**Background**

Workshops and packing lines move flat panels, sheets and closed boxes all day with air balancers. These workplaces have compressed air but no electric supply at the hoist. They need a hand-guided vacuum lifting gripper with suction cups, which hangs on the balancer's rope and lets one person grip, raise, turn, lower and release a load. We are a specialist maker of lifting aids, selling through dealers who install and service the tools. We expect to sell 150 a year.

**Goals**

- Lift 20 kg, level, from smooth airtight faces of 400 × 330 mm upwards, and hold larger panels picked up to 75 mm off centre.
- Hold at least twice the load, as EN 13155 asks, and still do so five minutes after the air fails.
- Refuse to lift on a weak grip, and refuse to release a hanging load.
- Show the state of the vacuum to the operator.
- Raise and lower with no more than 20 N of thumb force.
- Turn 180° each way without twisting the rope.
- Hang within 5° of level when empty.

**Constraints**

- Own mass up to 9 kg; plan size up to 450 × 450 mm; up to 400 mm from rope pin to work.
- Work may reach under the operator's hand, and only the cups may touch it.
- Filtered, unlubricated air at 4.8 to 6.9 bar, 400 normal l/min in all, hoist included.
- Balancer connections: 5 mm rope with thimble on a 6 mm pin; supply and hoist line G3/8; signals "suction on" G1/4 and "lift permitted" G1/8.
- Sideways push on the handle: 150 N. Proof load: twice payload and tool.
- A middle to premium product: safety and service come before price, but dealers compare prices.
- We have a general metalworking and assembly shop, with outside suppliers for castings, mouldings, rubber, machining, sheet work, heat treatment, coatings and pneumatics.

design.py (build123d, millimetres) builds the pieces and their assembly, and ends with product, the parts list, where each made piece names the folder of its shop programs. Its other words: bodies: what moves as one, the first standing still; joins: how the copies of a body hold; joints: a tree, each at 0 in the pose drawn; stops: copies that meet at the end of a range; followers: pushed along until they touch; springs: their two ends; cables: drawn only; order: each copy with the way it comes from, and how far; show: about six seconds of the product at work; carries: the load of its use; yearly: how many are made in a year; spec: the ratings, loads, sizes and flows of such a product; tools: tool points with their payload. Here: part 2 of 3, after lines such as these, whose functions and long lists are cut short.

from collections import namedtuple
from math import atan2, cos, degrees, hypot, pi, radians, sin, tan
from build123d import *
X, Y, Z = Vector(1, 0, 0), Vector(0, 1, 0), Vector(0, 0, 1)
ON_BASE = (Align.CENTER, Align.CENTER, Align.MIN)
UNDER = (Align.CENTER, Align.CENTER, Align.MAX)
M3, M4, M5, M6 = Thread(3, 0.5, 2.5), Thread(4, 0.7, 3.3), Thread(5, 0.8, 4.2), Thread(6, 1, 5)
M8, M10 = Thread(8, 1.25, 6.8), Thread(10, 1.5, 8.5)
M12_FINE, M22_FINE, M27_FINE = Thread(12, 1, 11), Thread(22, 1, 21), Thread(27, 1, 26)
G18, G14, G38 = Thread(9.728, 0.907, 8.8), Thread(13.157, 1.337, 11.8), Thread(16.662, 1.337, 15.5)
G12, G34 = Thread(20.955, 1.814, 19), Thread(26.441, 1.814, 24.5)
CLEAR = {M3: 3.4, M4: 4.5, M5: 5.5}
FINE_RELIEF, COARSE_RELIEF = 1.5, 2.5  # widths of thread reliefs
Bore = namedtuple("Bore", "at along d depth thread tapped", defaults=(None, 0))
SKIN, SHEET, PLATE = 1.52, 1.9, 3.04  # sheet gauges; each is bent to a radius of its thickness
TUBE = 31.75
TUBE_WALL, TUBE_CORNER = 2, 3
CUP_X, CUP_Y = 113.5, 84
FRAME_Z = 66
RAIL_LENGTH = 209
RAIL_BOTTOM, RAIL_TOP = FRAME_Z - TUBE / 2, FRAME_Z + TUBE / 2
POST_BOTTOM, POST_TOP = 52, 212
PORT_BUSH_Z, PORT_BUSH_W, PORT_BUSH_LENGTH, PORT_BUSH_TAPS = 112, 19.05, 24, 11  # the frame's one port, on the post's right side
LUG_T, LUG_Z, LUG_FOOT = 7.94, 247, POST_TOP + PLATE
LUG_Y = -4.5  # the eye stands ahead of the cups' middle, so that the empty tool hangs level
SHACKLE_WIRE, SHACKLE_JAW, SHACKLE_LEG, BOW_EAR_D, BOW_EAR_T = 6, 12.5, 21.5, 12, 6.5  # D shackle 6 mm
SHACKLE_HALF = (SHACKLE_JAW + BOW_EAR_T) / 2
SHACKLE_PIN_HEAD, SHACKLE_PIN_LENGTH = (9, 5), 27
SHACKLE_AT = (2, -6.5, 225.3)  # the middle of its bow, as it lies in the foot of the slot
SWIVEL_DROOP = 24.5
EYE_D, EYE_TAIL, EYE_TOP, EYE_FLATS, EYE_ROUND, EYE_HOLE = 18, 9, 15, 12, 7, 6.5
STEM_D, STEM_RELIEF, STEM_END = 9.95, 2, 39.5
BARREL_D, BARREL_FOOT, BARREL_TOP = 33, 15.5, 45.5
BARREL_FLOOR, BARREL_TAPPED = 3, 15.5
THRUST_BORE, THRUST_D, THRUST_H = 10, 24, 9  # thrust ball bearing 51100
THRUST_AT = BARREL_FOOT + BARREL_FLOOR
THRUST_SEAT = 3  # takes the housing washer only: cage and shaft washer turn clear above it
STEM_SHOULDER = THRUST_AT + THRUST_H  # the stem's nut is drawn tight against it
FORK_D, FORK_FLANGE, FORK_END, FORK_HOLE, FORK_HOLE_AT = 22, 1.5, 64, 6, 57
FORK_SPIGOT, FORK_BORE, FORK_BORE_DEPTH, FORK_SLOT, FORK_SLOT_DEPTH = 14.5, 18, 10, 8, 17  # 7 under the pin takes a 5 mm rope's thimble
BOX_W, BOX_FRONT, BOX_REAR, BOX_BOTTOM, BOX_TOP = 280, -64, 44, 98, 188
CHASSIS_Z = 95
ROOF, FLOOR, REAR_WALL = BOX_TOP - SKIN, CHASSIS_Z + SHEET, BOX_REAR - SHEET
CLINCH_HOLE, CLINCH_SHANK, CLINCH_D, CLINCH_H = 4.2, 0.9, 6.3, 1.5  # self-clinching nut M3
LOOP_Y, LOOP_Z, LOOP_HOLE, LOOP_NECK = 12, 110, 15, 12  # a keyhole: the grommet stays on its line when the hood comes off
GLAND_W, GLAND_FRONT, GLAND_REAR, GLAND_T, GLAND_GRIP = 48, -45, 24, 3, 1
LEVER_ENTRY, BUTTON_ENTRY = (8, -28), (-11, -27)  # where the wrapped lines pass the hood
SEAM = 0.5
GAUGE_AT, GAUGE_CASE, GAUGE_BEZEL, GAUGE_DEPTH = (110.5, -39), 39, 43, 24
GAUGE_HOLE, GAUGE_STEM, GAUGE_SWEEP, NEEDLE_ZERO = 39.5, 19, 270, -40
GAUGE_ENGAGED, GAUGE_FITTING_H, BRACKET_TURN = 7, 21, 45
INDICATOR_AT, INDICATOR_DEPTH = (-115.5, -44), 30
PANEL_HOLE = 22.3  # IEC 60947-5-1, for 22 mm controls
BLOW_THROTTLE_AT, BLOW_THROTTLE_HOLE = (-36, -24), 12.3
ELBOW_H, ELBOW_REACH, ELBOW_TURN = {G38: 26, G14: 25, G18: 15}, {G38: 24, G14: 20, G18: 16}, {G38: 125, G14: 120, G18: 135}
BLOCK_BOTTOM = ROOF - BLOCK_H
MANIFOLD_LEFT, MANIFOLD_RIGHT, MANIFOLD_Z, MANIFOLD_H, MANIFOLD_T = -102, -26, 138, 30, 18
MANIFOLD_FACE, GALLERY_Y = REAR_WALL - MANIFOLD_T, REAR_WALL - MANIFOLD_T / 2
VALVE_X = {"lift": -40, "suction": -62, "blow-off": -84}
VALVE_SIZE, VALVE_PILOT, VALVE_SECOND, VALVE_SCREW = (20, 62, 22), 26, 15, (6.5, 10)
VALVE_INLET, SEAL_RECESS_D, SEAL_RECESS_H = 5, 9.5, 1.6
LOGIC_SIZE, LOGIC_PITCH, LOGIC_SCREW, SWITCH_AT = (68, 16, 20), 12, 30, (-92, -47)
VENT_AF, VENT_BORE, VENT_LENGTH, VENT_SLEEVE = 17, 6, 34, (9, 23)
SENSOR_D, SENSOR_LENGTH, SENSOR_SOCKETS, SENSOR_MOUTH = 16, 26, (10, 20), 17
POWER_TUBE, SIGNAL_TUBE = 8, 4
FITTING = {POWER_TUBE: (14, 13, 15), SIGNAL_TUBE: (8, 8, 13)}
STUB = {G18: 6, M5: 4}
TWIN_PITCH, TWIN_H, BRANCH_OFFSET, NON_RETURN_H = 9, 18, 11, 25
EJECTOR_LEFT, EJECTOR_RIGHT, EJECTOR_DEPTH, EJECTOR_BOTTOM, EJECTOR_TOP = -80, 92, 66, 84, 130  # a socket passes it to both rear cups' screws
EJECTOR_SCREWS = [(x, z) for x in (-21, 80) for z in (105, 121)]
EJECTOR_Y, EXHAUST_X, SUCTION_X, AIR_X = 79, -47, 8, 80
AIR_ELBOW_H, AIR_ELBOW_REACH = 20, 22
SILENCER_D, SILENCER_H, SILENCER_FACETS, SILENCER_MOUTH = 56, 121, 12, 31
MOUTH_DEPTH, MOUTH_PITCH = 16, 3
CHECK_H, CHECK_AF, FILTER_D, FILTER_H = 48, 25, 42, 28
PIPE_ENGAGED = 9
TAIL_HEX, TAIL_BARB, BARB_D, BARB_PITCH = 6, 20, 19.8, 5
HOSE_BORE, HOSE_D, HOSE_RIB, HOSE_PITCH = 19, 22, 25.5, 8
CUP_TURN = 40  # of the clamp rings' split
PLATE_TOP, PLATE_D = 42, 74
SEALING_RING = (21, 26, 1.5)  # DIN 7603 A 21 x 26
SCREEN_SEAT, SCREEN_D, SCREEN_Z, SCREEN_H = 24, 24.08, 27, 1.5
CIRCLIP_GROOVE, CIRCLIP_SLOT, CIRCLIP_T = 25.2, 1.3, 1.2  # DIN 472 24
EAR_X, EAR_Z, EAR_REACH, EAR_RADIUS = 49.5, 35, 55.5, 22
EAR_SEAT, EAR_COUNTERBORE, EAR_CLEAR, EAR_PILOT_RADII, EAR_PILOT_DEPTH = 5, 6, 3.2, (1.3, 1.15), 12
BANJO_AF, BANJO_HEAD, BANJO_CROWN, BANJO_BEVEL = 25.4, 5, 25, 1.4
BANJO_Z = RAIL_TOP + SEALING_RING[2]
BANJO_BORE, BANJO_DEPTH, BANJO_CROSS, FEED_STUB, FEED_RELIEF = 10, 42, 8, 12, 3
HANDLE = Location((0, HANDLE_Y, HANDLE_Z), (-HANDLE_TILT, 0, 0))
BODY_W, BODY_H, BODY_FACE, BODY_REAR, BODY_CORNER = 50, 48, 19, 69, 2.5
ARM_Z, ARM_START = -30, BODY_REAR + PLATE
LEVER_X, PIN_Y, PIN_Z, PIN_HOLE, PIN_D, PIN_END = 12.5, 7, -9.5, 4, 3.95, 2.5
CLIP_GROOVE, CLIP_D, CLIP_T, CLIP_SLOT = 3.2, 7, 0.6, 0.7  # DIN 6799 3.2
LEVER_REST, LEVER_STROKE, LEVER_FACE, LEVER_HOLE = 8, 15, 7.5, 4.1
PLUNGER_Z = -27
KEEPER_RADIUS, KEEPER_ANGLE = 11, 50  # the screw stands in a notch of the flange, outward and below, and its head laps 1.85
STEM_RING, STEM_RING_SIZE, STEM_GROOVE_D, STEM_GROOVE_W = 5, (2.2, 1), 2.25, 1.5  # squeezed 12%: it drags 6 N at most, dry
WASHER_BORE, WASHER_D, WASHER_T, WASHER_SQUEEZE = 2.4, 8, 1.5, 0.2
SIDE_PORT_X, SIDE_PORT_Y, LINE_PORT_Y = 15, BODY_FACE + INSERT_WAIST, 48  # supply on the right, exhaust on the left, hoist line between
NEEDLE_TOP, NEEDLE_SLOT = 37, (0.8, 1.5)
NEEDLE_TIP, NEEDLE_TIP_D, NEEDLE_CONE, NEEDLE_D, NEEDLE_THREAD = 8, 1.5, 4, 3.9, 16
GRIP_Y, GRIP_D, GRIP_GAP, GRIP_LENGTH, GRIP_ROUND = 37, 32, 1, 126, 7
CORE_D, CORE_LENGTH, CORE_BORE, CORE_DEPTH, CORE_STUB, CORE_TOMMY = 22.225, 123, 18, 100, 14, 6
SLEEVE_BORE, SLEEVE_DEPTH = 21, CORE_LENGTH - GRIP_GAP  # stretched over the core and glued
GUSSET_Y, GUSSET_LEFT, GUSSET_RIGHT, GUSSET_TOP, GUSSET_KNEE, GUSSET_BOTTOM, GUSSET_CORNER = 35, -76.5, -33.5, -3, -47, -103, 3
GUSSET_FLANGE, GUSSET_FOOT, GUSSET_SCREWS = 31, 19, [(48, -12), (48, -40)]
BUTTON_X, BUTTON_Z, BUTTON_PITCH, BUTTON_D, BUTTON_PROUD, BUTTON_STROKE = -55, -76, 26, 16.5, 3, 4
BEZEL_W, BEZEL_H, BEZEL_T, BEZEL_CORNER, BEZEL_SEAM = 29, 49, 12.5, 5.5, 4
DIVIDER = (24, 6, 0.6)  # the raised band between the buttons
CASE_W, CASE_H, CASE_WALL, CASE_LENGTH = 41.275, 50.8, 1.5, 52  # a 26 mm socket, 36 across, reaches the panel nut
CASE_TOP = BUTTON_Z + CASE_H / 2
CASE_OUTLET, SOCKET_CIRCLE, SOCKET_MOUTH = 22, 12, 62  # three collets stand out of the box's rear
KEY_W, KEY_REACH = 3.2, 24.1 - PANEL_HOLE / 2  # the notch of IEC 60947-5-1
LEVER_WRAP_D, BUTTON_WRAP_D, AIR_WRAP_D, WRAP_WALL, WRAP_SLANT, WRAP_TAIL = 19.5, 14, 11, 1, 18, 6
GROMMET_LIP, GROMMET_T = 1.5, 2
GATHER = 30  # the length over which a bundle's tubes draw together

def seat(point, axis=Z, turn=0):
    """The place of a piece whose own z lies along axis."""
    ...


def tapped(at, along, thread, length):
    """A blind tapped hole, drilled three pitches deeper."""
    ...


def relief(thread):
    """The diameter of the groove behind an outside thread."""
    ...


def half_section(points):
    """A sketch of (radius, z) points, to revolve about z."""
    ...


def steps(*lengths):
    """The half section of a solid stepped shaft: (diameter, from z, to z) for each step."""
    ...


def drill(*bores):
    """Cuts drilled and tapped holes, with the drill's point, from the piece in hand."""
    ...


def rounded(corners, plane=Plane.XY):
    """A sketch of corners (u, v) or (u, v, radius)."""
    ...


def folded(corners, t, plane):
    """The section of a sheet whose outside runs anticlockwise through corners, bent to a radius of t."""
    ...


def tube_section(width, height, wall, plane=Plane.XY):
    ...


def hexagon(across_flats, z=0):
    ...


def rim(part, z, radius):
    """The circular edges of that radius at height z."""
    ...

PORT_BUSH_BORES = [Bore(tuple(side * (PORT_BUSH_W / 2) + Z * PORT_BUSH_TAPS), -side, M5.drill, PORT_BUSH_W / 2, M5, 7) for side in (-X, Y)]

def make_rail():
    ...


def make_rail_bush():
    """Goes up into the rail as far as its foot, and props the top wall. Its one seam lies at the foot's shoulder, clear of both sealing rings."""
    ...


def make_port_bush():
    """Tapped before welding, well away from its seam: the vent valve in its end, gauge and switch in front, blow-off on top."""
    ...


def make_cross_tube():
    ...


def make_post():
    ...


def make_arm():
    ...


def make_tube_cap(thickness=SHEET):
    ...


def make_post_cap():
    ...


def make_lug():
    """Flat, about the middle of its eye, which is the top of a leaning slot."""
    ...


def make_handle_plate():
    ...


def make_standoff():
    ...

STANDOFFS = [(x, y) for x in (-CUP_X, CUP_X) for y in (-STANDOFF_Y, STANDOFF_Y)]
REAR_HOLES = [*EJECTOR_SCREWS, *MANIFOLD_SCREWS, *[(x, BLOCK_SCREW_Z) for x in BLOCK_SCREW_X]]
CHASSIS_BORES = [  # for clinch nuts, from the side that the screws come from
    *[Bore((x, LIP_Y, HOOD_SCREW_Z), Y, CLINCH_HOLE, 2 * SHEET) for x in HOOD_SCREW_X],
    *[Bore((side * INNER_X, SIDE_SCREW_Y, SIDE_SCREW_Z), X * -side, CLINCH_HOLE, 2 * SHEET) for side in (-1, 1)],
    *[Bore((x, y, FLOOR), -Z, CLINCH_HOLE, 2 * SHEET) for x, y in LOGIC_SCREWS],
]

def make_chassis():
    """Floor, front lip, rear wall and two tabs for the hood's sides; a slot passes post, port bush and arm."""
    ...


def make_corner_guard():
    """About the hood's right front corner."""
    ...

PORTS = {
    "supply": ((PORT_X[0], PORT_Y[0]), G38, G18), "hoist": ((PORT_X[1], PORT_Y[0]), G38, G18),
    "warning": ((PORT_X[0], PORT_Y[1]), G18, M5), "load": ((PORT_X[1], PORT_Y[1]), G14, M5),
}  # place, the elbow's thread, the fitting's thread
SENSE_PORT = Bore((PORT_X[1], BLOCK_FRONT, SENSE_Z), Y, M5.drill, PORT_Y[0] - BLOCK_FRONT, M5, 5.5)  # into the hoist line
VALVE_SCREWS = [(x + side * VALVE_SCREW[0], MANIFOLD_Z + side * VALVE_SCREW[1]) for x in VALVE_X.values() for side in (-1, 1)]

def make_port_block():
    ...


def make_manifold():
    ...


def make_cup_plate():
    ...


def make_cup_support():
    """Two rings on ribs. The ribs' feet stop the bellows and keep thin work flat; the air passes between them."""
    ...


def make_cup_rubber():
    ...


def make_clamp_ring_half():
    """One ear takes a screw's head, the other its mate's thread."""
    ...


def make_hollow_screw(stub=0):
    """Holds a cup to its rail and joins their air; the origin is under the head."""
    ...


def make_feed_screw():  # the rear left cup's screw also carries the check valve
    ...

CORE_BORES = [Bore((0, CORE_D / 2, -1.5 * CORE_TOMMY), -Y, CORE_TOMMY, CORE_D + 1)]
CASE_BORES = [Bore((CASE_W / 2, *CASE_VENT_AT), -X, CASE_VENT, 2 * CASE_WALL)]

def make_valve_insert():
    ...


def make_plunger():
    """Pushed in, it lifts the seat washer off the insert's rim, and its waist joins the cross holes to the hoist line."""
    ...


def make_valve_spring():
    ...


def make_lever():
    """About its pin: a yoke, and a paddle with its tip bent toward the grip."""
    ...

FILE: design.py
def make_throttle_needle():
    with BuildPart() as needle:
        revolve(half_section([
            (0, NEEDLE_TIP), (NEEDLE_TIP_D / 2, NEEDLE_TIP), (NEEDLE_D / 2, NEEDLE_TIP + NEEDLE_CONE), (NEEDLE_D / 2, NEEDLE_THREAD - 0.5),
            (M5.d / 2, NEEDLE_THREAD), (M5.d / 2, NEEDLE_TOP), (0, NEEDLE_TOP),
        ]), Axis.Z)
        chamfer(rim(needle, NEEDLE_TOP, M5.d / 2), 0.5)
        with Locations((0, 0, NEEDLE_TOP)):
            Box(M5.d + 1, *NEEDLE_SLOT, align=UNDER, mode=Mode.SUBTRACT)
    return needle.part


def make_grip_core():
    with BuildPart() as core:
        revolve(steps((CORE_D, -CORE_LENGTH, 0), (relief(M10), 0, COARSE_RELIEF), (M10.d, COARSE_RELIEF, CORE_STUB)), Axis.Z)
        chamfer(rim(core, CORE_STUB, M10.d / 2) + rim(core, -CORE_LENGTH, CORE_D / 2), 1)
        drill(Bore((0, 0, -CORE_LENGTH), Z, CORE_BORE, CORE_DEPTH), *CORE_BORES)
    return core.part


def make_grip_sleeve():
    with BuildPart() as sleeve:
        Cylinder(GRIP_D / 2, GRIP_LENGTH, align=UNDER)
        fillet(rim(sleeve, -GRIP_LENGTH, GRIP_D / 2), GRIP_ROUND)
        Cylinder(SLEEVE_BORE / 2, SLEEVE_DEPTH, align=UNDER, mode=Mode.SUBTRACT)
    return sleeve.part


GUSSET_BEND_X, GUSSET_STEP, FOOT_FRONT = -BODY_W / 2 - 2 * SHEET, CASE_TOP + 3 * SHEET, GUSSET_Y + 3 * SHEET
GUSSET_OUTLINE = [
    (GUSSET_BEND_X, GUSSET_TOP), (GUSSET_RIGHT, GUSSET_TOP), (GUSSET_LEFT, GUSSET_KNEE, 10), (GUSSET_LEFT, GUSSET_BOTTOM, GUSSET_CORNER),
    (GUSSET_RIGHT, GUSSET_BOTTOM, GUSSET_CORNER), (GUSSET_RIGHT, GUSSET_STEP, 2), (GUSSET_BEND_X, GUSSET_STEP),
]


def make_button_plate():
    """A gusset with a flange on the valve's left side; the flange's foot is welded on the box, and takes the thumb's push."""
    with BuildPart() as plate:
        extrude(rounded(GUSSET_OUTLINE, Plane.XZ.offset(-GUSSET_Y)), SHEET, dir=Y)
        flange = [(GUSSET_RIGHT, GUSSET_Y), (-BODY_W / 2, GUSSET_Y), (-BODY_W / 2, GUSSET_Y + GUSSET_FLANGE)]
        extrude(folded(flange, SHEET, Plane.XY.offset(GUSSET_TOP)), GUSSET_TOP - GUSSET_STEP, dir=-Z)
        foot = [(-BODY_W / 2 - GUSSET_FOOT, CASE_TOP), (-BODY_W / 2, CASE_TOP), (-BODY_W / 2, GUSSET_STEP)]
        extrude(folded(foot, SHEET, Plane.XZ.offset(-FOOT_FRONT)), GUSSET_Y + GUSSET_FLANGE - FOOT_FRONT, dir=Y)
        with Locations(seat((BUTTON_X, GUSSET_Y, BUTTON_Z), Y)):
            Hole(PANEL_HOLE / 2)
        with Locations((BUTTON_X, GUSSET_Y, BUTTON_Z)):
            Box(KEY_W, SHEET, KEY_REACH, align=(Align.CENTER, Align.MIN, Align.MIN), mode=Mode.SUBTRACT)
        with Locations([seat((-BODY_W / 2, y, z), X) for y, z in GUSSET_SCREWS]):
            Hole(CLEAR[M4] / 2)
    return plate.part


def make_button_box():
    with BuildPart() as box:
        extrude(tube_section(CASE_W, CASE_H, CASE_WALL, Plane.XZ), CASE_LENGTH, dir=Y)
        drill(*CASE_BORES)
    return box.part


# ---------------------------------------------------------------- swivel

EYE_BORES = [Bore((0, EYE_FLATS / 2, 0), -Y, EYE_HOLE, EYE_FLATS + 1)]
FORK_BORES = [Bore((0, FORK_D / 2, FORK_HOLE_AT), -Y, FORK_HOLE, FORK_D + 1)]  # for the pin of the hoist's rope


def make_swivel_eye():
    with BuildPart() as eye:
        revolve(steps(
            (EYE_D, -EYE_TAIL, EYE_TOP), (STEM_D, EYE_TOP, STEM_SHOULDER),
            (relief(M8), STEM_SHOULDER, STEM_SHOULDER + STEM_RELIEF), (M8.d, STEM_SHOULDER + STEM_RELIEF, STEM_END),
        ), Axis.Z)
        fillet(rim(eye, -EYE_TAIL, EYE_D / 2), EYE_ROUND)
        chamfer(rim(eye, STEM_END, M8.d / 2), 0.8)
        with Locations([(0, side * (EYE_FLATS + EYE_D) / 2, 0) for side in (-1, 1)]):
            Box(EYE_D, EYE_D, 2 * EYE_TAIL, mode=Mode.SUBTRACT)
        drill(*EYE_BORES)
    return eye.part


def make_swivel_barrel():
    seat_top, thread_end = THRUST_AT + THRUST_SEAT, BARREL_TOP - BARREL_TAPPED
    with BuildPart() as barrel:
        revolve(steps((BARREL_D, BARREL_FOOT, BARREL_TOP)), Axis.Z)
        chamfer(rim(barrel, BARREL_FOOT, BARREL_D / 2), 1)
        revolve(steps(
            (THRUST_BORE, BARREL_FOOT, THRUST_AT), (THRUST_D, THRUST_AT, seat_top),
            (M27_FINE.drill, seat_top, thread_end), (M27_FINE.d, thread_end, BARREL_TOP),
        ), Axis.Z, mode=Mode.SUBTRACT)
    return barrel.part


def make_rope_fork():
    flange_top, thread_end = BARREL_TOP + FORK_FLANGE, BARREL_TOP - FINE_RELIEF
    with BuildPart() as fork:
        revolve(steps(
            (M27_FINE.d, BARREL_TOP - FORK_SPIGOT, thread_end), (relief(M27_FINE), thread_end, BARREL_TOP),
            (BARREL_D, BARREL_TOP, flange_top), (FORK_D, flange_top, FORK_END),
        ), Axis.Z)
        chamfer(rim(fork, BARREL_TOP - FORK_SPIGOT, M27_FINE.d / 2), 0.7)
        chamfer(rim(fork, FORK_END, FORK_D / 2), 1.5)
        with Locations((0, 0, FORK_END)):
            Box(FORK_D, FORK_SLOT, FORK_SLOT_DEPTH, align=UNDER, mode=Mode.SUBTRACT)
        with Locations((0, 0, BARREL_TOP - FORK_SPIGOT)):
            Cylinder(FORK_BORE / 2, FORK_BORE_DEPTH, align=ON_BASE, mode=Mode.SUBTRACT)
        drill(*FORK_BORES)
    return fork.part


# ---------------------------------------------------------------- standard parts


def make_ring(bore, d, height):
    with BuildPart() as ring:
        Cylinder(d / 2, height, align=ON_BASE)
        Hole(bore / 2)
    return ring.part


def make_o_ring(bore, cord):
    with BuildPart() as ring:
        Torus((bore + cord) / 2, cord / 2)
    return ring.part


def make_cap_screw(thread, length):
    head, key = {M3: (5.5, 2.5), M4: (7, 3), M5: (8.5, 4)}[thread]
    with BuildPart() as screw:
        revolve(steps((thread.d, -length, 0), (head, 0, thread.d)), Axis.Z)
        extrude(hexagon(key, thread.d), -0.55 * thread.d, mode=Mode.SUBTRACT)
    return screw.part


def make_dome_screw(d, length, head, height, key):
    """Button and pan heads."""
    with BuildPart() as screw:
        with BuildSketch(Plane.XZ):
            with BuildLine():
                Polyline((0.2 * head, height), (0, height), (0, -length), (d / 2, -length), (d / 2, 0), (head / 2, 0), (head / 2, 0.15 * height))
                RadiusArc((0.2 * head, height), (head / 2, 0.15 * height), 0.6 * head)
            make_face()
        revolve(axis=Axis.Z)
        extrude(hexagon(key, height), -0.6 * height, mode=Mode.SUBTRACT)
    return screw.part


def make_button_screw(thread, length):
    return make_dome_screw(thread.d, length, 1.9 * thread.d, 0.55 * thread.d, {M3: 2, M4: 2.5, M5: 3}[thread])


def make_nut(thread, across_flats, height, collar=0):
    with BuildPart() as nut:
        extrude(hexagon(across_flats), height)
        if collar:
            with Locations((0, 0, height)):
                Cone(0.47 * across_flats, 0.4 * across_flats, collar, align=ON_BASE)
        Hole(thread.d / 2)
    return nut.part


def make_clinch_nut():
    with BuildPart() as nut:
        revolve(steps((CLINCH_HOLE, -CLINCH_SHANK, 0), (CLINCH_D, 0, CLINCH_H)), Axis.Z)
        Hole(M3.d / 2)
    return nut.part


def make_e_clip():
    with BuildPart() as clip:
        with BuildSketch():
            Circle(CLIP_D / 2)
            Circle(CLIP_GROOVE / 2, mode=Mode.SUBTRACT)
            Rectangle(CLIP_D, 0.85 * CLIP_GROOVE, align=(Align.MIN, Align.CENTER), mode=Mode.SUBTRACT)
        extrude(amount=CLIP_T)
    return clip.part


def make_screen():
    with BuildPart() as screen:
        with BuildSketch():
            Circle(SCREEN_D / 2)
            for ring in (1, 2):
                with PolarLocations(3.5 * ring, 6 * ring):
                    Circle(0.8, mode=Mode.SUBTRACT)
        extrude(amount=SCREEN_H)
    return screen.part


def make_circlip():
    with BuildPart() as clip:
        with BuildSketch():
            Circle(CIRCLIP_GROOVE / 2)
            with Locations((0.4, 0)):
                Circle(CIRCLIP_GROOVE / 2 - 2.2, mode=Mode.SUBTRACT)
            Rectangle(CIRCLIP_GROOVE, 5, align=(Align.MIN, Align.CENTER), mode=Mode.SUBTRACT)
        extrude(amount=-CIRCLIP_T)
    return clip.part


def make_grommet(hole, wall, wrap):
    """The origin is on the wall's outside."""
    flange = hole + 2 * GROMMET_LIP
    with BuildPart() as grommet:
        revolve(steps((flange, -wall - GROMMET_T, -wall), (hole, -wall, 0), (flange, 0, GROMMET_T)), Axis.Z)
        fillet(rim(grommet, GROMMET_T, flange / 2) + rim(grommet, -wall - GROMMET_T, flange / 2), 1.2)
        Hole((wrap - GLAND_GRIP) / 2)
    return grommet.part


def make_shackle():
    """About the middle of its bow, with its legs along -x; the rear ear is tapped for the pin."""
    with BuildPart() as shackle:
        with BuildLine() as bow:
            leg = Line((-SHACKLE_LEG, -SHACKLE_HALF), (0, -SHACKLE_HALF))
            crown = JernArc(leg @ 1, leg % 1, SHACKLE_HALF, 180)
            Line(crown @ 1, (-SHACKLE_LEG, SHACKLE_HALF))
        with BuildSketch(Plane(leg @ 0, z_dir=X)):
            Circle(SHACKLE_WIRE / 2)
        sweep(path=bow.line)
        with Locations([seat((-SHACKLE_LEG, y, 0), Y) for y in (-SHACKLE_HALF, SHACKLE_HALF)]):
            Cylinder(BOW_EAR_D / 2, BOW_EAR_T)
        drill(Bore((-SHACKLE_LEG, 0, 0), -Y, M6.d + 0.2, SHACKLE_JAW + 1), Bore((-SHACKLE_LEG, 0, 0), Y, M6.d, SHACKLE_JAW + 1))
    return shackle.part


def make_shackle_pin():
    head, height = SHACKLE_PIN_HEAD
    with BuildPart() as pin:
        revolve(steps((M6.d, -SHACKLE_PIN_LENGTH, 0), (head, 0, height)), Axis.Z)
        fillet(rim(pin, height, head / 2), 1.5)
        extrude(hexagon(4, height), -3, mode=Mode.SUBTRACT)
    return pin.part


def make_thrust_washer(bore, d):
    return make_ring(bore, d, THRUST_H / 2)


# ---------------------------------------------------------------- bought pneumatic units


def make_fitting(tube, thread, mouth=None):
    """Straight push-in fitting, longer where it holds a non-return valve; the origin is on its sealing face."""
    across_flats, barrel, mouth = FITTING[POWER_TUBE if thread == G18 else SIGNAL_TUBE][0], FITTING[tube][1], mouth or FITTING[tube][2]
    with BuildPart() as fitting:
        extrude(hexagon(across_flats), 4)
        revolve(steps((thread.d, -STUB[thread], 0), (barrel - 0.2, 0, mouth - 3), (barrel - 2, mouth - 3, mouth - 1.5), (barrel, mouth - 1.5, mouth)), Axis.Z)
        revolve(steps((0.6 * tube, -STUB[thread], 2), (tube, 2, mouth)), Axis.Z, mode=Mode.SUBTRACT)
    return fitting.part


def make_gauge_fitting():
    """Push-in fitting with an inside thread; the origin is on the thread's mouth."""
    across_flats, (_, barrel, _) = FITTING[POWER_TUBE][0], FITTING[SIGNAL_TUBE]
    with BuildPart() as fitting:
        extrude(hexagon(across_flats), GAUGE_ENGAGED + 3)
        Cylinder(barrel / 2, GAUGE_FITTING_H, align=ON_BASE)
        revolve(steps((G18.d, 0, GAUGE_ENGAGED), (SIGNAL_TUBE, GAUGE_ENGAGED, GAUGE_FITTING_H)), Axis.Z, mode=Mode.SUBTRACT)
    return fitting.part


def make_collet():
    _, barrel, mouth = FITTING[POWER_TUBE]
    with BuildPart() as collet:
        revolve(steps((barrel - 2, mouth - 8, mouth - 6), (barrel - 3.5, mouth - 6, mouth - 2)), Axis.Z)
        with BuildSketch(Plane.XY.offset(mouth)):
            Ellipse(barrel / 2 + 1.5, barrel / 2)
        extrude(amount=-2)
        Hole(POWER_TUBE / 2)
    return collet.part


def make_handle_fitting():
    """The body of a fitting whose release collet shows."""
    across_flats, barrel, mouth = FITTING[POWER_TUBE]
    with BuildPart() as fitting:
        extrude(hexagon(across_flats), 4)
        revolve(steps((G18.d, -STUB[G18], 0), (barrel - 0.2, 0, mouth - 6), (barrel - 0.8, mouth - 6, mouth - 5.4), (barrel - 0.2, mouth - 5.4, mouth - 3)), Axis.Z)
        revolve(steps(
            (0.6 * POWER_TUBE, -STUB[G18], 2), (POWER_TUBE, 2, mouth - 8), (barrel - 2, mouth - 8, mouth - 6), (barrel - 3.5, mouth - 6, mouth),
        ), Axis.Z, mode=Mode.SUBTRACT)
    return fitting.part


TWIN_SOCKETS = [(-TWIN_PITCH / 2, SIGNAL_TUBE), (TWIN_PITCH / 2, SIGNAL_TUBE)]
BRANCH_SOCKETS = [(0, POWER_TUBE), (BRANCH_OFFSET, SIGNAL_TUBE)]


def make_twin_fitting(thread, sockets):
    """Y push-in fitting: sockets are (x, tube)."""
    widest = max(tube for _, tube in sockets)
    with BuildPart() as fitting:
        extrude(hexagon(FITTING[widest][0]), 4)
        Cylinder(thread.d / 2, STUB[thread], align=UNDER)
        with BuildSketch(Plane.XY.offset(4)):
            with Locations(((sockets[0][0] + sockets[1][0]) / 2, 0)):
                SlotCenterToCenter(sockets[1][0] - sockets[0][0], 7)
        extrude(amount=6)
        for x, tube in sockets:
            with Locations((x, 0, 4)):
                Cylinder(FITTING[tube][1] / 2, TWIN_H - 4, align=ON_BASE)
            with Locations((x, 0, 6)):
                Cylinder(tube / 2, TWIN_H, align=ON_BASE, mode=Mode.SUBTRACT)
        with Locations((0, 0, 7)):
            Cylinder(0.3 * widest, 7 + STUB[thread], align=UNDER, mode=Mode.SUBTRACT)
            Box(2 * sockets[1][0] if sockets[0][0] else 1, 2, 2, mode=Mode.SUBTRACT)
    return fitting.part


def make_air_elbow():
    barrel = FITTING[POWER_TUBE][1]
    with BuildPart() as elbow:
        extrude(hexagon(FITTING[POWER_TUBE][0]), 4)
        revolve(steps((G18.d, -STUB[G18], 0), (barrel - 1, 0, AIR_ELBOW_H)), Axis.Z)
        with Locations(seat((-barrel / 2, 0, AIR_ELBOW_H), X)):
            Cylinder(barrel / 2, AIR_ELBOW_REACH + barrel / 2, align=ON_BASE)
        drill(Bore((0, 0, -STUB[G18]), Z, 5, STUB[G18] + AIR_ELBOW_H), Bore((AIR_ELBOW_REACH, 0, AIR_ELBOW_H), -X, POWER_TUBE, AIR_ELBOW_REACH))
    return elbow.part


def make_elbow(thread):
    """Forged brass elbow with two male ends and a square spanner pad; the origin is on the port plate."""
    shank, reach, height, end = 0.72 * thread.d, ELBOW_REACH[thread], ELBOW_H[thread], min(10, round(0.75 * thread.d))
    with BuildPart() as elbow:
        revolve(steps((thread.d, -PIPE_ENGAGED, end + 1), (shank, end + 1, height)), Axis.Z)
        chamfer(rim(elbow, end + 1, thread.d / 2), 0.06 * thread.d)
        with Locations((0, 0, height)):
            Sphere(shank / 2 + 0.2)
        revolve(seat((0, 0, height), X) * steps((shank, 0, reach - end), (thread.d, reach - end, reach)), Axis((0, 0, height), X))
        chamfer(elbow.faces().sort_by(Axis.X)[-1].edges(), 1)
        with Locations((0.1 * shank, 0, height + 0.1 * shank)):
            Box(0.7 * shank, shank + 0.8, 0.8 * shank, align=(Align.MIN, Align.CENTER, Align.MAX))
        drill(Bore((0, 0, -PIPE_ENGAGED), Z, thread.d / 2, PIPE_ENGAGED + height), Bore((reach, 0, height), -X, thread.d / 2 + 0.4, reach))
    return elbow.part


STOP_VALVE_PORTS, SUCTION_VALVE_PORTS = [VALVE_PILOT], [-VALVE_PILOT, -VALVE_SECOND, VALVE_PILOT]


def valve_ports(signals):
    return [Bore((0, 0, VALVE_SIZE[2]), -Z, 7, 9, G18, 7), *[Bore((0, y, VALVE_SIZE[2]), -Z, 3, 7, M5, 5) for y in signals]]


def make_valve(signals, exhausts=()):
    """Sub-base valve: supply from below, outlets and pilots on top; a 5/2 valve has a sintered exhaust in each end."""
    width, length, height = VALVE_SIZE
    with BuildPart() as valve:
        Box(width, length / 2, height, align=ON_BASE)
        with Locations((0, 0, height)):
            Box(width - 2, length, height - 2, align=UNDER)
        for side in exhausts:
            with Locations(seat((0, side * length / 2, height / 3), Y * side)):
                Cylinder(3.5, 2, align=ON_BASE)
        with Locations([(side * VALVE_SCREW[0], side * VALVE_SCREW[1]) for side in (-1, 1)]):
            Hole(CLEAR[M3] / 2)
        drill(Bore((0, 0, 0), Z, VALVE_INLET, 6), *valve_ports(signals))
    return valve.part


LOGIC_PORTS = {name: Bore(((k - 1.5) * LOGIC_PITCH, 0, LOGIC_SIZE[2]), -Z, 3, 7, M5, 5) for k, name in enumerate(("on", "out", "off", "vacuum"))}


def make_vacuum_switch():
    """A diaphragm changes its outlet over between two inlets."""
    length, width, height = LOGIC_SIZE
    with BuildPart() as switch:
        Box(length, width, height / 2, align=ON_BASE)
        Box(len(LOGIC_PORTS) * LOGIC_PITCH + 2, width, height, align=ON_BASE)
        with Locations(seat((LOGIC_PITCH, width / 2, height / 2), Y)):
            Cylinder(height / 2 - 0.5, width / 2, align=ON_BASE)
        with Locations((-LOGIC_SCREW, 0), (LOGIC_SCREW, 0)):
            Hole(CLEAR[M3] / 2)
        drill(*LOGIC_PORTS.values())
    return switch.part


VENT_PILOT = Bore((0, 0, VENT_LENGTH), -Z, 3, 7, M5, 5)


def make_vent_valve():
    """Screws into the frame's port; it draws through a sintered sleeve, and has its pilot in the far end."""
    with BuildPart() as valve:
        extrude(hexagon(VENT_AF), VENT_SLEEVE[0])
        revolve(steps((G18.d, -STUB[G18], 0), (VENT_AF - 2, 0, VENT_SLEEVE[1]), (VENT_AF, VENT_SLEEVE[1], VENT_LENGTH)), Axis.Z)
        drill(Bore((0, 0, -STUB[G18]), Z, VENT_BORE, STUB[G18] + VENT_SLEEVE[0]), VENT_PILOT)
    return valve.part


SENSOR_PORTS = [seat((0, 0, z), Y) for z in SENSOR_SOCKETS]


def make_release_interlock():
    """Screws into the line that it senses. Its two sockets are on a swivel ring, and the screw in its end sets the threshold."""
    with BuildPart() as valve:
        extrude(hexagon(FITTING[POWER_TUBE][0]), 4)
        revolve(steps((M5.d, -STUB[M5], 0), (SENSOR_D - 4, 0, 4), (SENSOR_D, 4, SENSOR_LENGTH), (M6.d, SENSOR_LENGTH, SENSOR_LENGTH + 6)), Axis.Z)
        extrude(hexagon(3, SENSOR_LENGTH + 6), -3, mode=Mode.SUBTRACT)
        with Locations(SENSOR_PORTS):
            Cylinder(FITTING[SIGNAL_TUBE][1] / 2, SENSOR_MOUTH, align=ON_BASE)
        drill(Bore((0, 0, -STUB[M5]), Z, 2.5, STUB[M5] + 2), *[Bore((0, SENSOR_MOUTH, z), -Y, SIGNAL_TUBE, 10) for z in SENSOR_SOCKETS])
    return valve.part


BLOW_PORTS = [Bore((-8, side * 5.5, -SKIN - 7), X, 3, 7, M5, 5) for side in (-1, 1)]


def make_blow_off_throttle():
    """Panel mounted; the origin is on the hood."""
    with BuildPart() as throttle:
        with Locations((0, 0, -SKIN)):
            Box(16, 22, 14, align=UNDER)
        revolve(steps((M12_FINE.d, -SKIN, 10), (7, 10, 17.5)), Axis.Z)
        chamfer(rim(throttle, 17.5, 3.5) + rim(throttle, 10, M12_FINE.d / 2), 1)
        extrude(hexagon(3, 17.5), -2.5, mode=Mode.SUBTRACT)
        drill(*BLOW_PORTS)
    return throttle.part


DIAL_Z, GLASS_Z, GLASS_D = -3, 1, 37


def make_gauge_case():
    with BuildPart() as case:
        revolve(steps((G18.d, -GAUGE_DEPTH - GAUGE_STEM, -GAUGE_DEPTH), (GAUGE_CASE, -GAUGE_DEPTH, 0), (GAUGE_BEZEL, 0, 3.5)), Axis.Z)
        revolve(steps((GAUGE_CASE - 4, DIAL_Z - 0.5, GLASS_Z), (GLASS_D, GLASS_Z, GLASS_Z + 1), (GAUGE_CASE - 4, GLASS_Z + 1, 3.5)), Axis.Z, mode=Mode.SUBTRACT)
        fillet(rim(case, 3.5, GAUGE_BEZEL / 2), 2.5)
        chamfer(rim(case, 3.5, GAUGE_CASE / 2 - 2), 1)
        drill(Bore((0, 0, -GAUGE_DEPTH - GAUGE_STEM), Z, SIGNAL_TUBE, 12), Bore((0, 0, DIAL_Z), -Z, 2.05, 5))
    return case.part


def make_gauge_dial():
    with BuildPart() as dial:
        with BuildSketch(Plane.XY.offset(DIAL_Z)):
            Circle(GAUGE_CASE / 2 - 2)
            Circle(1.5, mode=Mode.SUBTRACT)
        extrude(amount=-0.5)
        with BuildSketch(Plane.XY.offset(DIAL_Z)):
            with PolarLocations(14.5, 11, NEEDLE_ZERO, GAUGE_SWEEP, endpoint=True):
                Rectangle(3, 0.5)
            with PolarLocations(15.2, 41, NEEDLE_ZERO, GAUGE_SWEEP, endpoint=True):
                Rectangle(1.6, 0.25)
        extrude(amount=-0.2, mode=Mode.SUBTRACT)
    return dial.part


def make_gauge_needle():
    with BuildPart() as needle:
        with BuildSketch(Plane.XY.offset(DIAL_Z + 1)):
            Polygon((-8, -1.5), (14, -0.3), (14, 0.3), (-8, 1.5), align=None)
            Circle(2.2)
        extrude(amount=0.5)
        revolve(steps((2, DIAL_Z - 5, DIAL_Z + 1)), Axis.Z)
    return needle.part


def make_gauge_glass():
    with BuildPart() as glass:
        revolve(steps((GLASS_D, GLASS_Z, GLASS_Z + 1)), Axis.Z)
    return glass.part


def make_gauge_bracket():
    """Screws up the gauge's stem until its legs bear under the hood."""
    half, base = GAUGE_CASE / 2 + 3, -GAUGE_DEPTH - 7
    with BuildPart() as bracket:
        extrude(folded([(-half, -SKIN), (-half, base), (half, base), (half, -SKIN)], SKIN, Plane.XZ), 7, both=True)
        extrude(hexagon(14, base), -4)
        Hole(G18.d / 2)
    return bracket.part


def make_indicator_body():
    with BuildPart() as body:
        Cone(14, 13, 7, align=ON_BASE)
        revolve(steps((9, -INDICATOR_DEPTH, -22), (M22_FINE.d, -22, 0)), Axis.Z)
        drill(Bore((0, 0, -INDICATOR_DEPTH), Z, SIGNAL_TUBE, 12))
    return body.part


def make_indicator_ring():
    with BuildPart() as ring:
        revolve(half_section([(8.5, 7), (12, 7), (11, 9.5), (8.5, 10)]), Axis.Z)
    return ring.part


def make_indicator_lens():
    with BuildPart() as lens:
        revolve(steps((17, 7, 17)), Axis.Z)
        fillet(rim(lens, 17, 8.5), 7)
    return lens.part


BUTTON_BARREL, LATCH, LATCH_D = 20, (-13, -11), 21  # the groove that the valves snap into
BUTTON_FLOOR, PUSH_ROD_Y, PUSH_ROD_D, TAPPET_LENGTH = 4, 6, 4, 5


def make_button_bezel():
    """The twin button's parts stand on the button plate, z toward the operator."""
    with BuildPart() as bezel:
        with BuildSketch():
            RectangleRounded(BEZEL_W, BEZEL_H, BEZEL_CORNER)
            RectangleRounded(BEZEL_W - 2, BEZEL_H - 2, BEZEL_CORNER - 1, mode=Mode.SUBTRACT)
        extrude(amount=BEZEL_T)
        with BuildSketch(Plane.XY.offset(BEZEL_SEAM)):
            RectangleRounded(BEZEL_W + 1, BEZEL_H + 1, BEZEL_CORNER)
            RectangleRounded(BEZEL_W - 0.8, BEZEL_H - 0.8, BEZEL_CORNER - 0.4, mode=Mode.SUBTRACT)
        extrude(amount=SEAM, mode=Mode.SUBTRACT)
        chamfer(bezel.faces().sort_by(Axis.Z)[-1].outer_wire().edges(), 0.6)
    return bezel.part


def make_button_head():
    with BuildPart() as head:
        with BuildSketch():
            RectangleRounded(BEZEL_W - 2, BEZEL_H - 2, BEZEL_CORNER - 1)
        extrude(amount=BEZEL_T)
        revolve(steps((M22_FINE.d, -BUTTON_BARREL, LATCH[0]), (LATCH_D, *LATCH), (M22_FINE.d, LATCH[1], 0)), Axis.Z)
        Box(KEY_W - 0.2, KEY_REACH - 0.2, SHEET - 0.2, align=(Align.CENTER, Align.MIN, Align.MAX))
        with Locations((0, 0, BEZEL_T)):
            Box(*DIVIDER, align=ON_BASE)
        with Locations((0, -BUTTON_PITCH / 2, BUTTON_FLOOR), (0, BUTTON_PITCH / 2, BUTTON_FLOOR)):
            Cylinder(BUTTON_D / 2 + 0.1, BEZEL_T, align=ON_BASE, mode=Mode.SUBTRACT)
            Cylinder(BUTTON_D / 2 + 1.1, BUTTON_STROKE + 1, align=ON_BASE, mode=Mode.SUBTRACT)
        with Locations((0, -PUSH_ROD_Y, BUTTON_FLOOR), (0, PUSH_ROD_Y, BUTTON_FLOOR)):
            Cylinder(PUSH_ROD_D / 2 + 0.1, BUTTON_FLOOR + BUTTON_BARREL, align=UNDER, mode=Mode.SUBTRACT)
    return head.part


def make_button():
    """The upper button; its push rod runs through the head's barrel."""
    flange = BUTTON_FLOOR + BUTTON_STROKE
    with BuildPart() as button:
        revolve(steps((BUTTON_D + 2, flange, flange + 1), (BUTTON_D, flange + 1, BEZEL_T + BUTTON_PROUD)), Axis.Z)
        fillet(rim(button, BEZEL_T + BUTTON_PROUD, BUTTON_D / 2), 1)
        with Locations((0, PUSH_ROD_Y - BUTTON_PITCH / 2, flange)):
            Cylinder(PUSH_ROD_D / 2, flange + BUTTON_BARREL, align=UNDER)
    return button.part


def make_button_tappet():
    with BuildPart() as tappet:
        revolve(steps((PUSH_ROD_D + 2, -TAPPET_LENGTH, 1 - TAPPET_LENGTH), (PUSH_ROD_D, 1 - TAPPET_LENGTH, 0)), Axis.Z)
    return tappet.part


BUTTON_SOCKETS = {"green button": 90, "button supply": 210, "red button": 330}  # round their circle
BUTTON_OUTLETS = {name: seat((0, 0, 0), -Z, turn) * Pos(SOCKET_CIRCLE / 2, 0) for name, turn in BUTTON_SOCKETS.items()}
BUTTON_VALVES_SIZE = (30, 32, 30)


def make_button_valves():
    """Two 3/2 valves with a common supply, clipped on the head's barrel; their sockets point to the rear."""
    back = BUTTON_BARREL + BUTTON_VALVES_SIZE[2]
    with BuildPart() as valves:
        bore, outer = M22_FINE.d / 2, M22_FINE.d / 2 + 1.2
        revolve(half_section([(bore, -BUTTON_BARREL), (outer, -BUTTON_BARREL), (outer, LATCH[1]), (bore, LATCH[1]), (LATCH_D / 2, LATCH[0] + 0.5), (LATCH_D / 2, LATCH[0]), (bore, LATCH[0])]), Axis.Z)
        with Locations(Rot(0, 0, 45), Rot(0, 0, -45)):
            Box(2 * outer, 8, BUTTON_BARREL, align=UNDER, mode=Mode.SUBTRACT)
        with Locations((0, 0, -BUTTON_BARREL)):
            Box(*BUTTON_VALVES_SIZE, align=UNDER)
        barrel = FITTING[SIGNAL_TUBE][1]
        for outlet in BUTTON_OUTLETS.values():
            socket_section = steps((barrel, back, SOCKET_MOUTH - 3), (barrel - 2, SOCKET_MOUTH - 3, SOCKET_MOUTH - 1.5), (barrel, SOCKET_MOUTH - 1.5, SOCKET_MOUTH))
            revolve(outlet * socket_section, Axis(outlet.position, -Z))
        with Locations([(0, side * PUSH_ROD_Y, -BUTTON_BARREL) for side in (-1, 1)]):
            Cylinder(PUSH_ROD_D / 2 + 0.1, TAPPET_LENGTH, align=UNDER, mode=Mode.SUBTRACT)
            with Locations((0, 0, 1 - TAPPET_LENGTH)):
                Cylinder(PUSH_ROD_D / 2 + 1.1, BUTTON_STROKE + 1.2, align=UNDER, mode=Mode.SUBTRACT)
        drill(*[Bore(tuple(outlet.position - Z * SOCKET_MOUTH), Z, SIGNAL_TUBE, 10) for outlet in BUTTON_OUTLETS.values()])
    return valves.part


def make_box_plug():
    with BuildPart() as plug:
        with BuildSketch():
            RectangleRounded(CASE_W, CASE_H, TUBE_CORNER)
            Circle(CASE_OUTLET / 2, mode=Mode.SUBTRACT)
        extrude(amount=1.5)
        width, height = CASE_W - 2 * CASE_WALL, CASE_H - 2 * CASE_WALL
        extrude(tube_section(width - 2, height - 2, 1.5), 6, dir=-Z)
        for z in (-2.5, -5):  # ribs, 0.4 into the tube's wall
            extrude(tube_section(width + 0.8, height + 0.8, 2, Plane.XY.offset(z)), 0.7, dir=-Z)
    return plug.part

EJECTOR_PORTS = [
    *[Bore((x, EJECTOR_Y, EJECTOR_TOP), -Z, thread.drill - 2, 18, thread, 11) for x, thread in ((EXHAUST_X, G34), (SUCTION_X, G12), (AIR_X, G18))],
    *[tapped((x, BOX_REAR, z), Y, M4, 10) for x, z in EJECTOR_SCREWS],
]


def make_ejector():
    """Three nozzle stages under a connection plate."""
    length = EJECTOR_RIGHT - EJECTOR_LEFT
    with BuildPart() as ejector:
        with Locations((EJECTOR_LEFT, BOX_REAR, EJECTOR_BOTTOM)):
            Box(length, EJECTOR_DEPTH, EJECTOR_TOP - EJECTOR_BOTTOM, align=Align.MIN)
        fillet(ejector.edges().filter_by(Axis.Z), 4)
        with Locations([(EJECTOR_LEFT, BOX_REAR + EJECTOR_DEPTH, EJECTOR_BOTTOM + 10 * k) for k in (1, 2, 3)]):
            Box(length, 2, 1.5, align=(Align.MIN, Align.MAX, Align.MIN), mode=Mode.SUBTRACT)
        drill(*EJECTOR_PORTS)
    return ejector.part


def make_silencer():
    crown = SILENCER_H - 7
    with BuildPart() as silencer:
        with BuildSketch():
            RegularPolygon(SILENCER_D / 2 + 0.5, SILENCER_FACETS)
            Circle(SILENCER_D / 2, mode=Mode.INTERSECT)
        extrude(amount=SILENCER_H)
        revolve(half_section([(SILENCER_MOUTH / 2 + 3, SILENCER_H), (SILENCER_D / 2 + 1, crown - 0.7), (SILENCER_D / 2 + 1, SILENCER_H)]), Axis.Z, mode=Mode.SUBTRACT)
        Cylinder(G34.d / 2, PIPE_ENGAGED, align=UNDER)
        revolve(steps((19, -PIPE_ENGAGED, SILENCER_H - MOUTH_DEPTH), (SILENCER_MOUTH, SILENCER_H - MOUTH_DEPTH, SILENCER_H)), Axis.Z, mode=Mode.SUBTRACT)
        for z in range(SILENCER_H - MOUTH_PITCH, SILENCER_H - MOUTH_DEPTH + MOUTH_PITCH, -MOUTH_PITCH):  # the mouth's ridges
            revolve(half_section([(SILENCER_MOUTH / 2, z + 1), (SILENCER_MOUTH / 2 - 1.2, z), (SILENCER_MOUTH / 2, z - 1)]), Axis.Z)
    return silencer.part


def make_check_valve():
    with BuildPart() as valve:
        extrude(hexagon(CHECK_AF), CHECK_H)
        revolve(steps((G12.d, 0, FEED_STUB + 1), (15, FEED_STUB + 1, CHECK_H - 11), (G12.d, CHECK_H - 11, CHECK_H)), Axis.Z, mode=Mode.SUBTRACT)
    return valve.part


def make_filter():
    with BuildPart() as bowl:
        revolve(steps((G12.d, -PIPE_ENGAGED, 0), (FILTER_D - 4, 0, FILTER_H - 14), (FILTER_D, FILTER_H - 14, FILTER_H - 6), (30, FILTER_H - 6, FILTER_H)), Axis.Z)
        revolve(steps((13, -PIPE_ENGAGED, 3), (FILTER_D - 10, 3, FILTER_H - 11), (G12.d, FILTER_H - 11, FILTER_H)), Axis.Z, mode=Mode.SUBTRACT)
    return bowl.part


def make_hose_tail():
    with BuildPart() as tail:
        extrude(hexagon(24), TAIL_HEX)
        revolve(steps((G12.d, -PIPE_ENGAGED, 0), (HOSE_BORE, 0, TAIL_HEX + TAIL_BARB - BARB_PITCH)), Axis.Z)
        with Locations([(0, 0, TAIL_HEX + TAIL_BARB - k * BARB_PITCH) for k in (1, 2, 3)]):
            Cone(BARB_D / 2, HOSE_BORE / 2 - 0.5, BARB_PITCH, align=ON_BASE)
        Hole(7)
    return tail.part


def make_hose_clamp():
    with BuildPart() as clamp:
        Cylinder(HOSE_D / 2 + 0.7, 9, align=ON_BASE)
        with Locations(seat((HOSE_D / 2 + 3.5, 0, 4.5), Y)):
            Cylinder(3.5, 16)
        Hole(HOSE_D / 2 - 0.1)
    return clamp.part


# ---------------------------------------------------------------- hose and wraps

CHECK_Z = BANJO_Z + BANJO_HEAD
TAIL_SEATS = [(SUCTION_X, EJECTOR_Y, EJECTOR_TOP + FILTER_H), (-CUP_X, CUP_Y, CHECK_Z + CHECK_H)]
LEAD = 25
HOSE_ARCH = [(3, 98, 252), (-60, 190, 298), (-80, 90, 238)]
ALONG_THE_ARM, UP_THE_GRIP = ((HANDLE * Pos(axis)).position - HANDLE.position for axis in (Y, Z))
BOX_OUTLET = (HANDLE * Pos(BUTTON_X, GUSSET_Y + SOCKET_MOUTH, BUTTON_Z)).position
LEVER_OUTLET = (HANDLE * Pos(SIDE_PORT_X / 2, (SIDE_PORT_Y + LINE_PORT_Y) / 2, FITTING[POWER_TUBE][2])).position
AIR_OUTLET = (AIR_X + AIR_ELBOW_REACH + 5, EJECTOR_Y, EJECTOR_TOP + AIR_ELBOW_H)

# A wrap's line, diameter, bore and pitch; the side that its turns slant to; where it begins, and how far its tubes stand apart at first
Wrap = namedtuple("Wrap", "line d bore pitch side bare spread", defaults=(X, 0, 0))
PAIR_OFFSET, TRIO_OFFSET = POWER_TUBE / 2 + 0.1, 3
LEVER_WRAP = Wrap(
    ([LEVER_OUTLET, (32, -117, 245), (2, -130, 291), (22, -34, 265), (*LEVER_ENTRY, BOX_TOP)], UP_THE_GRIP, -Z), LEVER_WRAP_D, 16.6, 12,
    bare=15, spread=hypot(SIDE_PORT_X, LINE_PORT_Y - SIDE_PORT_Y) / 2 - PAIR_OFFSET,
)
BUTTON_WRAP = Wrap(
    ([BOX_OUTLET, (-19, -74, 98), (5, -97, 137), (-49, -154, 235), (14, -66, 229), (*BUTTON_ENTRY, BOX_TOP)], ALONG_THE_ARM, -Z, 30), BUTTON_WRAP_D, 11.4, 10,
    bare=15, spread=SOCKET_CIRCLE / 2 - TRIO_OFFSET,
)
AIR_WRAP = Wrap(([AIR_OUTLET, (207, 80, 150), (188, 22, 91), (BOX_W / 2 + 2, LOOP_Y, LOOP_Z)], X, -X), AIR_WRAP_D, 8.4, 14, Z)


def course(points, start, end, lead=LEAD):
    """A smooth line that leaves its first point along start, is drawn toward those between, and meets its last along end."""
    first, *between, last = (Vector(p) for p in points)
    return Edge.make_bezier(first, first + start * lead, *between, last - end * lead, last)


def across(path, distance, side):
    """The plane square to a path, its x toward side."""
    way = path.tangent_at(distance / path.length)
    return Plane(path.position_at(distance / path.length), x_dir=side - way * side.dot(way), z_dir=way)


def sleeve(outside, inside):
    """A tube through rings (plane, diameter): the ruled faces of its outside and inside, closed by its two ends."""
    rings = [[Edge.make_circle(d / 2, plane) for plane, d in wall] for wall in (outside, inside)]
    walls = [Face.make_surface_from_curves(a, b) for wall in rings for a, b in zip(wall, wall[1:])]
    return Solid(Shell(walls + [Face(Wire(rings[0][k]), [Wire(rings[1][k])]) for k in (0, -1)])).fix()


def make_hose():
    """Wire-ribbed polyurethane, with a plain cuff on each tail."""
    cuffs = [Vector(p) + Z * TAIL_HEX for p in TAIL_SEATS]
    path = course([cuffs[0] + Z * TAIL_BARB, *HOSE_ARCH, cuffs[1] + Z * TAIL_BARB], Z, -Z)
    count = round(path.length / HOSE_PITCH)
    pitch, first, last = path.length / count, Plane(cuffs[0], x_dir=Y, z_dir=Z), Plane(cuffs[1], x_dir=Y, z_dir=-Z)
    ribs = [(across(path, (k + f) * pitch, Y), d) for k in range(count) for f, d in ((0.2, HOSE_D), (0.5, HOSE_RIB), (0.8, HOSE_D))]
    bore = [first, *[across(path, k * pitch, Y) for k in range(count + 1)], last]
    with BuildPart() as hose:
        add(sleeve([(first, HOSE_D), *ribs, (last, HOSE_D)], [(plane, HOSE_BORE) for plane in bore]), clean=False)
    return hose.part


def flare(wrap, distance):
    """How far a wrap's tubes still stand out from their bundle."""
    return wrap.spread * (1 + cos(pi * min(distance / GATHER, 1))) / 2


def make_wrap(wrap):
    """Spiral wrap along a line, with a straight tail through the hood."""
    path = course(*wrap.line)
    length = path.length - wrap.bare
    first, tail = wrap.bare + 6, across(path, path.length, wrap.side).offset(WRAP_TAIL)
    count = int((path.length - 4 - first) / wrap.pitch)

    def ring(distance, d, slant=0):
        return Plane(Location(across(path, distance, wrap.side)) * Rot(0, slant, 0)), d + 2 * flare(wrap, distance)

    seam = ((-0.8, wrap.d), (0, wrap.d - WRAP_WALL), (0.8, wrap.d), (wrap.pitch / 2, wrap.d))
    turns = [ring(first + k * wrap.pitch + offset, d, WRAP_SLANT) for k in range(count + 1) for offset, d in seam]
    bore = [ring(wrap.bare + length * k / (3 * count), wrap.bore) for k in range(3 * count + 1)]
    outside = [ring(wrap.bare, wrap.d), *turns[:-1], ring(path.length, wrap.d), (tail, wrap.d)]
    with BuildPart() as part:
        add(sleeve(outside, [*bore, (tail, wrap.bore)]), clean=False)
    return part.part


# ---------------------------------------------------------------- places

CUPS = [Location((x, y, 0), (0, 0, CUP_TURN)) for x, y in ((CUP_X, -CUP_Y), (-CUP_X, -CUP_Y), (CUP_X, CUP_Y), (-CUP_X, CUP_Y))]
HALVES = [cup * Rot(0, 0, turn) for cup in CUPS for turn in (0, 180)]
SHACKLE = Location(SHACKLE_AT)
SWIVEL = SHACKLE * Location((-SHACKLE_LEG, 0, 0), (0, -90 - SWIVEL_DROOP, 0))
PLUNGERS = [HANDLE * seat((x, BODY_FACE, PLUNGER_Z), Y, turn) for x, turn in ((-LEVER_X, 180 - KEEPER_ANGLE), (LEVER_X, KEEPER_ANGLE))]
LEVERS = [HANDLE * Location((x, PIN_Y, PIN_Z), (-LEVER_REST, 0, 0)) for x in (-LEVER_X, LEVER_X)]
THROTTLE = HANDLE * seat((-SIDE_PORT_X, SIDE_PORT_Y, 0), turn=15)
LEVER_FITTINGS = [HANDLE * seat((SIDE_PORT_X, SIDE_PORT_Y, 0)), HANDLE * seat((0, LINE_PORT_Y, 0))]
BUTTONS = HANDLE * seat((BUTTON_X, GUSSET_Y, BUTTON_Z), -Y)
GAUGE, INDICATOR, BLOW_THROTTLE = (Location((*place, BOX_TOP)) for place in (GAUGE_AT, INDICATOR_AT, BLOW_THROTTLE_AT))
VALVES = {name: seat((x, MANIFOLD_FACE, MANIFOLD_Z), -Y) for name, x in VALVE_X.items()}
SWITCH = Location((*SWITCH_AT, FLOOR))
RELEASE = seat(SENSE_PORT.at, -Y, 180)
PORT_BUSH = seat((TUBE / 2, 0, PORT_BUSH_Z), X)
VENT_VALVE = PORT_BUSH * Pos(0, 0, PORT_BUSH_LENGTH)
GAUGE_FITTING = GAUGE * seat((0, 0, GAUGE_ENGAGED - GAUGE_DEPTH - GAUGE_STEM), -Z)


def on_valve(name, y=0, turn=0):
    return VALVES[name] * seat((0, y, VALVE_SIZE[2]), turn=turn)


def on_port(unit, port, turn=0):
    return unit * seat(port.at, -port.along, turn)


POWER_FITTINGS = {
    "supply": seat((*PORTS["supply"][0], BLOCK_BOTTOM), -Z),
    "hoist": seat((*PORTS["hoist"][0], BLOCK_BOTTOM), -Z),
    "manifold in": seat((MANIFOLD_RIGHT, GALLERY_Y, MANIFOLD_Z), X, 30),
}
SIGNAL_FITTINGS = {
    "warning": seat((*PORTS["warning"][0], BLOCK_BOTTOM), -Z),
    "load": seat((*PORTS["load"][0], BLOCK_BOTTOM), -Z),
    "manifold out": seat((MANIFOLD_LEFT, GALLERY_Y, MANIFOLD_Z), -X),
    "suction set": on_valve("suction", VALVE_PILOT),
    "blow-off pilot": on_valve("blow-off", VALVE_PILOT),
    "switch off": on_port(SWITCH, LOGIC_PORTS["off"]),
    "switch vacuum": on_port(SWITCH, LOGIC_PORTS["vacuum"]),
    "post blow-off": on_port(PORT_BUSH, PORT_BUSH_BORES[1]),
    "vent pilot": on_port(VENT_VALVE, VENT_PILOT),
    "throttle in": on_port(BLOW_THROTTLE, BLOW_PORTS[0]),
    "throttle out": on_port(BLOW_THROTTLE, BLOW_PORTS[1]),
}
TWIN_FITTINGS = {
    "lift pilot": on_valve("lift", VALVE_PILOT),
    "suction reset": on_valve("suction", -VALVE_PILOT),
    "suction off": on_valve("suction", -VALVE_SECOND),
    "switch on": on_port(SWITCH, LOGIC_PORTS["on"], 90),
    "switch out": on_port(SWITCH, LOGIC_PORTS["out"], 90),
    "post vacuum": on_port(PORT_BUSH, PORT_BUSH_BORES[0]),
}
NON_RETURN = on_valve("lift")
BRANCH = on_valve("suction", turn=90)
BLOW_OUT = on_valve("blow-off")
AIR_ELBOW = seat((AIR_X, EJECTOR_Y, EJECTOR_TOP))


if __name__ == "__main__":
    rail, cross_tube, tube_cap, standoff, guard = make_rail(), make_cross_tube(), make_tube_cap(), make_standoff(), make_corner_guard()
    cup_rubber, cup_plate, ring_half, hollow_screw, screen = make_cup_rubber(), make_cup_plate(), make_clamp_ring_half(), make_hollow_screw(), make_screen()
    insert, plunger, spring, lever = make_valve_insert(), make_plunger(), make_valve_spring(), make_lever()
    button, tappet, circlip, rail_bush, support = make_button(), make_button_tappet(), make_circlip(), make_rail_bush(), make_cup_support()
    sealing_ring, ring_screw, e_clip = make_ring(*SEALING_RING), make_dome_screw(2.9, 13, 5.5, 2.4, 2), make_e_clip()
    insert_ring, nose_ring, stem_ring, manifold_ring = make_o_ring(11, 1.5), make_o_ring(9, 1.5), make_o_ring(*STEM_RING_SIZE), make_o_ring(5, 2)
    seat_washer = make_ring(WASHER_BORE, WASHER_D, WASHER_T)
    m3x6, m3x8, m4x10, m5x8 = make_button_screw(M3, 6), make_button_screw(M3, 8), make_button_screw(M4, 10), make_button_screw(M5, 8)
    m3x14, m3x30, m4x8, m4x12 = make_cap_screw(M3, 14), make_cap_screw(M3, 30), make_cap_screw(M4, 8), make_cap_screw(M4, 12)
    clinch_nut, panel_nut = make_clinch_nut(), make_nut(M22_FINE, 26, 5)
    power_fitting, signal_fitting, twin_fitting = make_fitting(POWER_TUBE, G18), make_fitting(SIGNAL_TUBE, M5), make_twin_fitting(M5, TWIN_SOCKETS)
    handle_fitting, collet, large_elbow = make_handle_fitting(), make_collet(), make_elbow(G38)
    hose_tail, hose_clamp, stop_valve = make_hose_tail(), make_hose_clamp(), make_valve(STOP_VALVE_PORTS)
    assembly = Compound(children=[
        Location() * make_post(),  # Post-1
        *[seat((side * TUBE / 2, 0, FRAME_Z), X * side) * cross_tube for side in (1, -1)],  # Cross tube
        *[Location((side * CUP_X, 0, FRAME_Z), (0, 0, 90 - 90 * side)) * rail for side in (1, -1)],  # Rail
        *[seat((side * CUP_X, end * RAIL_LENGTH / 2, FRAME_Z), Y * end) * tube_cap for side in (1, -1) for end in (-1, 1)],  # Tube cap
        seat((0, 0, POST_BOTTOM), -Z) * tube_cap,  # Tube cap-5
        Location((0, 0, POST_TOP)) * make_post_cap(),  # Post cap-1
        seat((-LUG_T / 2, LUG_Y, LUG_Z), X) * make_lug(),  # Lug-1
        *[seat(cup.position + Z * RAIL_BOTTOM) * rail_bush for cup in CUPS],  # Rail bush
        PORT_BUSH * make_port_bush(),  # Port bush-1
        HANDLE * Pos(0, ARM_START, ARM_Z) * make_arm(),  # Arm-1
        HANDLE * seat((0, ARM_START, 0), -Y) * make_handle_plate(),  # Handle plate-1
        *[Location((x, y, CHASSIS_Z)) * standoff for x, y in STANDOFFS],  # Standoff
        *[cup * cup_plate for cup in CUPS],  # Cup plate
        *[cup * cup_rubber for cup in CUPS],  # Cup rubber
        *[cup * support for cup in CUPS],  # Cup support
        *[cup * Pos(0, 0, SCREEN_Z) * screen for cup in CUPS],  # Cup screen
        *[cup * Pos(0, 0, SCREEN_Z) * circlip for cup in CUPS],  # Screen circlip
        *[half * ring_half for half in HALVES],  # Clamp ring half
        *[half * seat((EAR_X, EAR_SEAT, EAR_Z), Y) * ring_screw for half in HALVES],  # Ring screw
        *[cup * Pos(0, 0, z) * sealing_ring for z in (PLATE_TOP, RAIL_TOP) for cup in CUPS],  # Sealing ring
        *[seat(cup.position + Z * BANJO_Z) * hollow_screw for cup in CUPS[:3]],  # Hollow screw
        seat(CUPS[3].position + Z * BANJO_Z) * make_feed_screw(),  # Feed screw-1
        Location() * make_chassis(),  # Chassis-1
        *[seat(Vector(bore.at) + bore.along * SHEET, bore.along) * clinch_nut for bore in CHASSIS_BORES],  # Clinch nut
        *[Location((x, y, FLOOR)) * m5x8 for x, y in STANDOFFS],  # Chassis screw
        Location() * make_ejector(),  # Ejector-1
        Location() * make_manifold(),  # Manifold-1
        Location() * make_port_block(),  # Port block-1
        *[seat((x, REAR_WALL, z), -Y) * m4x10 for x, z in EJECTOR_SCREWS],  # Wall screw
        *[seat((x, BOX_REAR, z), Y) * m4x10 for x, z in REAR_HOLES[len(EJECTOR_SCREWS):]],  # Wall screw
        *[place * Pos(0, 0, -SEAL_RECESS_H / 2) * manifold_ring for place in VALVES.values()],  # Manifold O-ring
        VALVES["lift"] * stop_valve,  # Lift interlock valve-1
        VALVES["suction"] * make_valve(SUCTION_VALVE_PORTS, exhausts=(-1, 1)),  # Suction valve-1
        VALVES["blow-off"] * stop_valve,  # Blow-off valve-1
        *[seat((x, MANIFOLD_FACE - VALVE_SIZE[2], z), -Y) * m3x30 for x, z in VALVE_SCREWS],  # Valve screw
        NON_RETURN * make_fitting(POWER_TUBE, G18, NON_RETURN_H),  # Non-return valve-1
        VENT_VALVE * make_vent_valve(),  # Vent valve-1
        RELEASE * make_release_interlock(),  # Release interlock valve-1
        SWITCH * make_vacuum_switch(),  # Vacuum switch-1
